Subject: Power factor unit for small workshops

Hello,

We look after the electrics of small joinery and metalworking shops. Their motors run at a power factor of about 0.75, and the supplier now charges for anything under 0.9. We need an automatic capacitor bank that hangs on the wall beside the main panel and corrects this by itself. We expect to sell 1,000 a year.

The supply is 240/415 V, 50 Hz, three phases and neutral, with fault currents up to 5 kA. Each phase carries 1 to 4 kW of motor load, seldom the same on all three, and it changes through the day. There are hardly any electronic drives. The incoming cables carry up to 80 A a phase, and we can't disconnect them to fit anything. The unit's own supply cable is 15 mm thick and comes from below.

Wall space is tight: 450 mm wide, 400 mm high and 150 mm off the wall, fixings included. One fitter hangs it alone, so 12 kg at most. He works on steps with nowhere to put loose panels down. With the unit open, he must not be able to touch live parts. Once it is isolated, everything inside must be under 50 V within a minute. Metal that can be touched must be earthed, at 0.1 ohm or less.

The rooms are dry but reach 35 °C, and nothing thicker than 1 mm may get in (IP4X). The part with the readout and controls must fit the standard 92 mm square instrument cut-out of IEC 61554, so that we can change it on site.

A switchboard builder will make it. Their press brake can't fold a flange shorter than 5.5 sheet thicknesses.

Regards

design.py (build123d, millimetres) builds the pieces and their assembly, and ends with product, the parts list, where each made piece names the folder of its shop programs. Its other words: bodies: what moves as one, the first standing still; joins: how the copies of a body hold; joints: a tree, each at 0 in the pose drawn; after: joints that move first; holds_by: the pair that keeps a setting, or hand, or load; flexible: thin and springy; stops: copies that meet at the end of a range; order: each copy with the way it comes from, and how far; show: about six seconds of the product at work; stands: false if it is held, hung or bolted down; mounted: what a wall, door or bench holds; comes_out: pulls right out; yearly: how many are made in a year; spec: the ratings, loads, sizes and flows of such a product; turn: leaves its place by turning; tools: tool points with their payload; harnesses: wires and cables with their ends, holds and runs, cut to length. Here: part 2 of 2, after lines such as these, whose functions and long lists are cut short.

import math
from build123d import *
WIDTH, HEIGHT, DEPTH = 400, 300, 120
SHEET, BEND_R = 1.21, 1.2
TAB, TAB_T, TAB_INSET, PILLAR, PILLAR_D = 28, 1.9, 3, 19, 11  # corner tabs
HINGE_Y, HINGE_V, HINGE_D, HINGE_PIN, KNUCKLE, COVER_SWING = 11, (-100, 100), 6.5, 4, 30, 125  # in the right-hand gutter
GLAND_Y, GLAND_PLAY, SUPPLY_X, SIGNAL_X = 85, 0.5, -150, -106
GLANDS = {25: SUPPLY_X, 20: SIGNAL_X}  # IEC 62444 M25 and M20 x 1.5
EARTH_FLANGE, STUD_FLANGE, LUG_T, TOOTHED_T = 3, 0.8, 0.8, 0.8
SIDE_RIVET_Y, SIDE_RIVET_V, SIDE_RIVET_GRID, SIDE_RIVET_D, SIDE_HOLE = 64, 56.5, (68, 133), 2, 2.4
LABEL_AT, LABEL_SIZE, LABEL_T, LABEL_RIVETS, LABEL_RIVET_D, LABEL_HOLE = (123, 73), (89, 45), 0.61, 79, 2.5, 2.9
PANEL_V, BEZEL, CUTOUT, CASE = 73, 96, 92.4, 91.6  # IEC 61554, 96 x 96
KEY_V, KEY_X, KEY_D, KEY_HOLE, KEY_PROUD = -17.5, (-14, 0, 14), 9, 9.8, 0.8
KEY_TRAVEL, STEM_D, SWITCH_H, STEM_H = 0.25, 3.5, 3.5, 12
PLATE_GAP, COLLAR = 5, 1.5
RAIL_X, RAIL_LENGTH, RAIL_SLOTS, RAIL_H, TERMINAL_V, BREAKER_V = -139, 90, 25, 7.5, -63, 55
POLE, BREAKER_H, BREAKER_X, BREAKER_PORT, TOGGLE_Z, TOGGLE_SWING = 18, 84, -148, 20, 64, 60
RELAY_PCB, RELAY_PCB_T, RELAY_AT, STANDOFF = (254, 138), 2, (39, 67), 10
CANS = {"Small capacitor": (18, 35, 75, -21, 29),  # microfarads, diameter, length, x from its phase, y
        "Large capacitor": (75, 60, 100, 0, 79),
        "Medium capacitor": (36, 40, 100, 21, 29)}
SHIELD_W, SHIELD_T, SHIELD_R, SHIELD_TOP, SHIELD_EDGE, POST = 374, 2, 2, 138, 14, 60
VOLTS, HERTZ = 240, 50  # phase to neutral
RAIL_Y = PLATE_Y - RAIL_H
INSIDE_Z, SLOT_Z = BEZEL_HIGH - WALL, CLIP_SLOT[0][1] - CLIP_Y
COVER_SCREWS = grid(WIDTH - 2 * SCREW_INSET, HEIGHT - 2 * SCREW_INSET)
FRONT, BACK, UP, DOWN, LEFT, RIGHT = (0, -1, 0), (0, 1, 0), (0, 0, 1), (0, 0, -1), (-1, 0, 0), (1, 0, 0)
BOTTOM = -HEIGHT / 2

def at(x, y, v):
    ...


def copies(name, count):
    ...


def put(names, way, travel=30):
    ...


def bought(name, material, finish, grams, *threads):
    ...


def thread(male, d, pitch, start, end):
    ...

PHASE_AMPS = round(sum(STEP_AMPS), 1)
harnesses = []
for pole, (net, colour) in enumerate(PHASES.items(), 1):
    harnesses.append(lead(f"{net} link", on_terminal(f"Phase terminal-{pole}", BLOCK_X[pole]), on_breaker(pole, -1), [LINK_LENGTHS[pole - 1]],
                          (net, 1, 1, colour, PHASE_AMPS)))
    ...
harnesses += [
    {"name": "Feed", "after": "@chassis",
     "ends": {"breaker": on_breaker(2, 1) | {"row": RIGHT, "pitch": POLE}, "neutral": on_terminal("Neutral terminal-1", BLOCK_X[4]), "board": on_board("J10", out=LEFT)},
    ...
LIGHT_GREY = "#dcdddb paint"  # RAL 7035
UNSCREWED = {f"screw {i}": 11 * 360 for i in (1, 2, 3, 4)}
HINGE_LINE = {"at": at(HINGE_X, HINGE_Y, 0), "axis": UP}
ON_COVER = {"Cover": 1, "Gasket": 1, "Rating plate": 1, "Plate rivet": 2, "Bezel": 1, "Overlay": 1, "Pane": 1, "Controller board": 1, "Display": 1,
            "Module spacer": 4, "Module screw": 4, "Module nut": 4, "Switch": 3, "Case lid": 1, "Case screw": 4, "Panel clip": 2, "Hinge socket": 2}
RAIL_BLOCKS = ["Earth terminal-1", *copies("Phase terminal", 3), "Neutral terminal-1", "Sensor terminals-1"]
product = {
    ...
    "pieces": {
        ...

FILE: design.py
        "Sensor gland nut": bought("gland lock nut M20 x 1.5", "PA6", "grey plastic", 2, thread(False, 20, 1.5, 0, 6)),
        "Hinge pin": bought("concealed weld-on lift-off hinge, pin half", "steel", LIGHT_GREY, 8),
        "Hinge socket": bought("concealed weld-on lift-off hinge, socket half", "steel", LIGHT_GREY, 5),
        "Ribbon holder": bought("self-adhesive flat cable clamp, 20-way", "PA6", "white plastic", 2),
        "Shield post": bought(f"hexagon spacer M4 x {POST}, male-female", "steel", "zinc steel", 20, thread(True, 4, 0.7, 0, -6), thread(False, 4, 0.7, POST, POST - 8)),
        "Shield washer": bought("large washer 4.3 x 12 x 1", "steel", "zinc steel", 0.8),
        "Nylon spacer": bought("nylon hexagon spacer M3 x 8, male-female", "PA6 V0", "white plastic", 0.3, thread(True, 3, 0.5, 0, -6), thread(False, 3, 0.5, 8.1, 2.1)),
        "Nylon screw": bought("nylon pan head screw M3 x 6", "PA6 V0", "white plastic", 0.1, thread(True, 3, 0.5, 0, -6)),
        "Earth stud": bought("flanged earthing weld stud M6 x 16", "steel", "copper", 6, thread(True, 6, 1, EARTH_FLANGE, 16)),
        "Earth washer": bought("toothed lock washer DIN 6798 A 6.4", "steel", "zinc steel", 0.4),
        "Chassis washer": bought("toothed lock washer DIN 6798 A 6.4", "steel", "zinc steel", 0.4),
        "Can washer": bought("toothed lock washer DIN 6798 A 8.4", "steel", "zinc steel", 0.8),
        "Fibre washer": bought("fibre washer 6.2 x 14 x 0.8", "vulcanised fibre", "#c9705f plastic", 0.1),
        "Module spacer": bought("nylon spacer 2.7 x 5 x 3", "PA6", "white plastic", 0.1),
        "Chassis spacer": bought(f"steel spacer 8.2 x 15 x {PLATE_GAP}", "steel", "zinc steel", 5),
        "Corner pillar": bought(f"round weld nut M6, {PILLAR_D} x {PILLAR}", "steel", LIGHT_GREY, 10, thread(False, 6, 1, 0, PILLAR)),
        "Chassis stud": bought("weld stud ISO 13918 PT M6 x 16", "steel", "copper", 4, thread(True, 6, 1, STUD_FLANGE, 16)),
        "Standoff": {"bought": f"STANDOFF M3x{STANDOFF}"},
        "Clinch nut": {"bought": "CLINCH M6"},
        "Cover screw": {"bought": "ISO7045 M6x12", "finish": "zinc steel"},
        "Bracket screw": {"bought": "ISO7380 M6x8"},
        "Rail screw": {"bought": "ISO7045 M4x6"},
        "Board screw": {"bought": "ISO7045 M3x8"},
        "Module screw": {"bought": "ISO7045 M2.5x10"},
        "Shield screw": {"bought": "ISO7045 M4x10"},
        "Case screw": {"bought": "TAPPING 2.9x19"},
        "Chassis nut": {"bought": "ISO4032 M6"},
        "Earth nut": {"bought": "ISO4032 M6"},
        "Can nut": {"bought": "ISO4032 M8"},
        "Module nut": {"bought": "ISO4032 M2.5"},
        "Side rivet": {"bought": f"RIVET {SIDE_RIVET_D}x{SHEET + LABEL_T:.2f}", "finish": LIGHT_GREY},  # bought with painted heads
        "Plate rivet": {"bought": f"RIVET {LABEL_RIVET_D}x{SHEET + LABEL_T:.2f}", "finish": "aluminium"},
    },
    "bodies": {"box": ["Body-1"], "toggle": ["Breaker toggle-1"],
               "cover": [copy for piece in ON_COVER.items() for copy in copies(*piece)] + ["Earth stud-3", "Earth washer-3", "Earth nut-3", "Ribbon holder-2"],
               **{f"screw {i}": [f"Cover screw-{i}", f"Fibre washer-{i}"] for i in (1, 2, 3, 4)},  # the washer is loose on its screw
               **{f"key {i}": [f"Key-{i}", f"Switch stem-{i}"] for i in (1, 2, 3)}},
    "joins": [
        *[[part, "Body-1", "weld"] for part in ["Top panel-1", "Bottom panel-1", *copies("Corner tab", 4)]],  # TIG, ground flush outside
        *[[f"Corner tab-{i}", "Top panel-1" if v > 0 else "Bottom panel-1", "weld"] for i, (_, v) in enumerate(COVER_SCREWS, 1)],
        *[[part, "Body-1", "weld"] for part in copies("Hinge pin", 2)],  # TIG, in the pillars' jig
        *[[part, "Cover-1", "weld"] for part in copies("Hinge socket", 2)],  # TIG
        *[[f"Corner pillar-{i}", f"Corner tab-{i}", "weld"] for i in (1, 2, 3, 4)],  # projection welds
        *[[part, "Bottom panel-1", "weld"] for part in copies("Earth stud", 2)], ["Earth stud-3", "Cover-1", "weld"],  # stud welds
        *[[part, "Body-1", "weld"] for part in copies("Chassis stud", 4)],  # stud welds
        # Self-clinching: held by sheet that flows into a groove beside the head, and not by interference
        *[[part, "Body-1", "press"] for part in copies("Clinch nut", 8)],
        *[[part, "Chassis-1", "press"] for part in copies("Standoff", 4)],
        *[[block, "Rail-1", "snap"] for block in RAIL_BLOCKS], ["Breaker-1", "Rail-2", "snap"],
        *[[f"End stop-{i + 1}", f"Rail-{i // 2 + 1}", "clamp"] for i in range(4)],
        *[[part, "Bezel-1", "snap"] for part in copies("Panel clip", 2)],
        ["Gasket-1", "Cover-1", "glue"], ["Overlay-1", "Bezel-1", "glue"], ["Pane-1", "Bezel-1", "glue"],  # self-adhesive
        ["Ribbon holder-1", "Touch shield-1", "glue"], ["Ribbon holder-2", "Cover-1", "glue"],  # self-adhesive
        *[[part, "Controller board-1", "solder"] for part in ["Display-1", *copies("Switch", 3)]],
        *[[f"Key-{i}", f"Switch stem-{i}", "press"] for i in (1, 2, 3)],
    ],
    "joints": [
        {"name": "cover", "type": "hinge", "on": "box", "moves": "cover", **HINGE_LINE, "range": [0, COVER_SWING], "after": UNSCREWED},
        *[{"name": name, "type": "screw", "on": "box", "moves": name, "at": at(x, 0, v), "axis": FRONT, "pitch": 1,
           "range": [0, turn], "comes_out": True} for (name, turn), (x, v) in zip(UNSCREWED.items(), COVER_SCREWS)],
        {"name": "breaker", "type": "hinge", "on": "box", "moves": "toggle", "at": at(BREAKER_X, RAIL_Y - TOGGLE_Z, BREAKER_V),
         "axis": RIGHT, "range": [0, TOGGLE_SWING], "holds_by": ["Breaker toggle-1", "Breaker-1"]},
        *[{"name": f"key {i}", "type": "slide", "on": "cover", "moves": f"key {i}", "at": at(x, -INSIDE_Z, PANEL_V + KEY_V),
           "axis": BACK, "range": [0, KEY_TRAVEL]} for i, x in enumerate(KEY_X, 1)],
    ],
    "stops": [
        {"joint": "cover", "at": COVER_SWING, "between": ["Cover-1", "Body-1"]},
        *[{"joint": f"key {i}", "at": KEY_TRAVEL, "between": [f"Switch stem-{i}", f"Switch-{i}"]} for i in (1, 2, 3)],
    ],
    "order": [
        {"put": ["Body-1"]},
        put(copies("Chassis stud", 4), FRONT, DEPTH),
        put(copies("Clinch nut", 8), FRONT),
        put(["Top panel-1"], UP), put(["Bottom panel-1"], DOWN),
        *[step for i, (x, v) in enumerate(COVER_SCREWS, 1) for step in (
            {"group": f"corner {i}", "steps": [{"put": [f"Corner tab-{i}"]}, put([f"Corner pillar-{i}"], FRONT)]},
            {"put": [f"@corner {i}"], "path": [(0, 5, 0), (-x / 4, 0, -v / 4), (0, -60, 0)]})],
        put(copies("Hinge pin", 2), RIGHT),
        {"put": copies("Earth stud", 2), "path": [(0, 0, 40), (0, -DEPTH, 0)]},  # then the box is powder coated
        {"put": ["Diagram plate-1"], "path": [(50, -3, 0), (0, -DEPTH, 0)]},
        put(copies("Side rivet", 4), LEFT),
        put(copies("Wall bracket", 4), BACK), put(copies("Bracket screw", 8), BACK),
        put(["Supply gland-1", "Sensor gland-1"], DOWN),
        {"put": ["Supply gland nut-1", "Sensor gland nut-1"], "path": [(0, 0, 40), (0, -DEPTH, 0)]},
        put(copies("Chassis spacer", 4), FRONT, DEPTH),
        {"group": "chassis", "steps": [
            {"put": ["Chassis-1"]}, put(copies("Standoff", 4), BACK), put(copies("Nylon spacer", 4), FRONT),
            put(copies("Rail", 2), FRONT), put(copies("Rail screw", 4), FRONT),
            *[put([block], FRONT) for block in RAIL_BLOCKS],
            put(["Breaker-1", "Breaker toggle-1"], FRONT),
            put(["End stop-1", "End stop-3"], LEFT),
            {"put": ["End stop-2", "End stop-4"], "path": [(32, 0, 0), (0, -DEPTH, 0)]},
            put(["Relay board-1"], FRONT, DEPTH), put(copies("Board screw", 4), FRONT), put(copies("Nylon screw", 4), FRONT),
            put(copies("Shield post", 4), FRONT, DEPTH),
            *[{"put": copies(name, 3), "path": [(0, 0, 13), (0, -DEPTH, 0)]} for name in sorted(CANS)],
            put(copies("Can washer", 9), DOWN), put(copies("Can nut", 9), DOWN)]},
        put(["@chassis"], FRONT, 150),
        put(copies("Chassis washer", 4), FRONT, DEPTH), put(copies("Chassis nut", 4), FRONT, DEPTH),
        {"group": "electronics", "steps": [
            {"put": ["Controller board-1"]},
            *[put([f"Switch-{i}", f"Switch stem-{i}"], FRONT) for i in (1, 2, 3)], put(copies("Key", 3), FRONT),
            put(copies("Module spacer", 4), FRONT), put(["Display-1"], FRONT),
            put(copies("Module screw", 4), FRONT), put(copies("Module nut", 4), BACK)]},
        {"group": "controller", "steps": [
            {"put": ["Bezel-1"]}, put(["Overlay-1"], FRONT), put(["Pane-1"], BACK),
            put(["@electronics"], BACK, 40), put(["Case lid-1"], BACK), put(copies("Case screw", 4), BACK)]},
        {"group": "cover", "steps": [
            {"put": ["Cover-1"]}, put(copies("Hinge socket", 2), BACK), put(["Earth stud-3"], BACK),  # then the cover is powder coated
            put(["Rating plate-1"], FRONT), put(copies("Plate rivet", 2), FRONT), put(["Gasket-1"], BACK), put(["@controller"], FRONT),
            *[{"put": [f"Panel clip-{i}"], "path": [(4 * s, 0, 0), (0, 30, 0)]} for i, s in ((1, -1), (2, 1))],
            put(["Ribbon holder-2"], BACK), put(["Earth washer-3"], BACK), put(["Earth nut-3"], BACK)]},
        *[{"put": copies(part, 2), "path": [(0, 0, 30), (0, -DEPTH, 0)]} for part in ("Earth washer", "Earth nut")],
        put(["Touch shield-1"], FRONT, DEPTH), put(copies("Shield washer", 4), FRONT, DEPTH), put(copies("Shield screw", 4), FRONT, DEPTH),
        put(["Ribbon holder-1"], FRONT, DEPTH),
        {"put": ["@cover"], "turn": HINGE_LINE | {"angle": 90}, "path": [(0, 0, 14), (40, 0, 0)]},
        put(copies("Fibre washer", 4), FRONT), put(copies("Cover screw", 4), FRONT),
    ],
    "show": [{"light": True, "seconds": 2},
             *[{"move": {f"key {i}": to}, "seconds": 0.5} for i in (1, 2, 3) for to in (KEY_TRAVEL, 0)],
             {"light": False, "seconds": 1}],
    "harnesses": harnesses,
    # IP40 only: the controller's keys are unsealed, with gaps under 1 mm
    "spec": {"volts": 415, "amps": PHASE_AMPS, "hz": HERTZ, "kvar": 7, "ka": 6, "watts_lost": 22, "cooling": "AN", "ip": 40,
             "sensors": "three split-core current sensors 100 A : 1 V with built-in burden, packed with the unit",
             "mates": [["Rail-1", "DIN rail"], ["Rail-2", "DIN rail"], ["Breaker-1", "DIN foot"], ["Sensor terminals-1", "DIN foot"],
                       ["Bezel-1", "meter 96"], ["Cover-1", "cutout 96"], ["Supply gland-1", "gland M25"], ["Sensor gland-1", "gland M20"],
                       *[["Bottom panel-1", f"gland hole M{d}", at(x, GLAND_Y, BOTTOM), DOWN] for d, x in GLANDS.items()],
                       *[[stud, "stud M6"] for stud in copies("Earth stud", 3)]],
             "swap": {"pull": FRONT, "grip": "Cover-1", "release": "four cover screws", "live": False, "tools": True}},
    "stands": False,
    "mounted": copies("Wall bracket", 4),
}
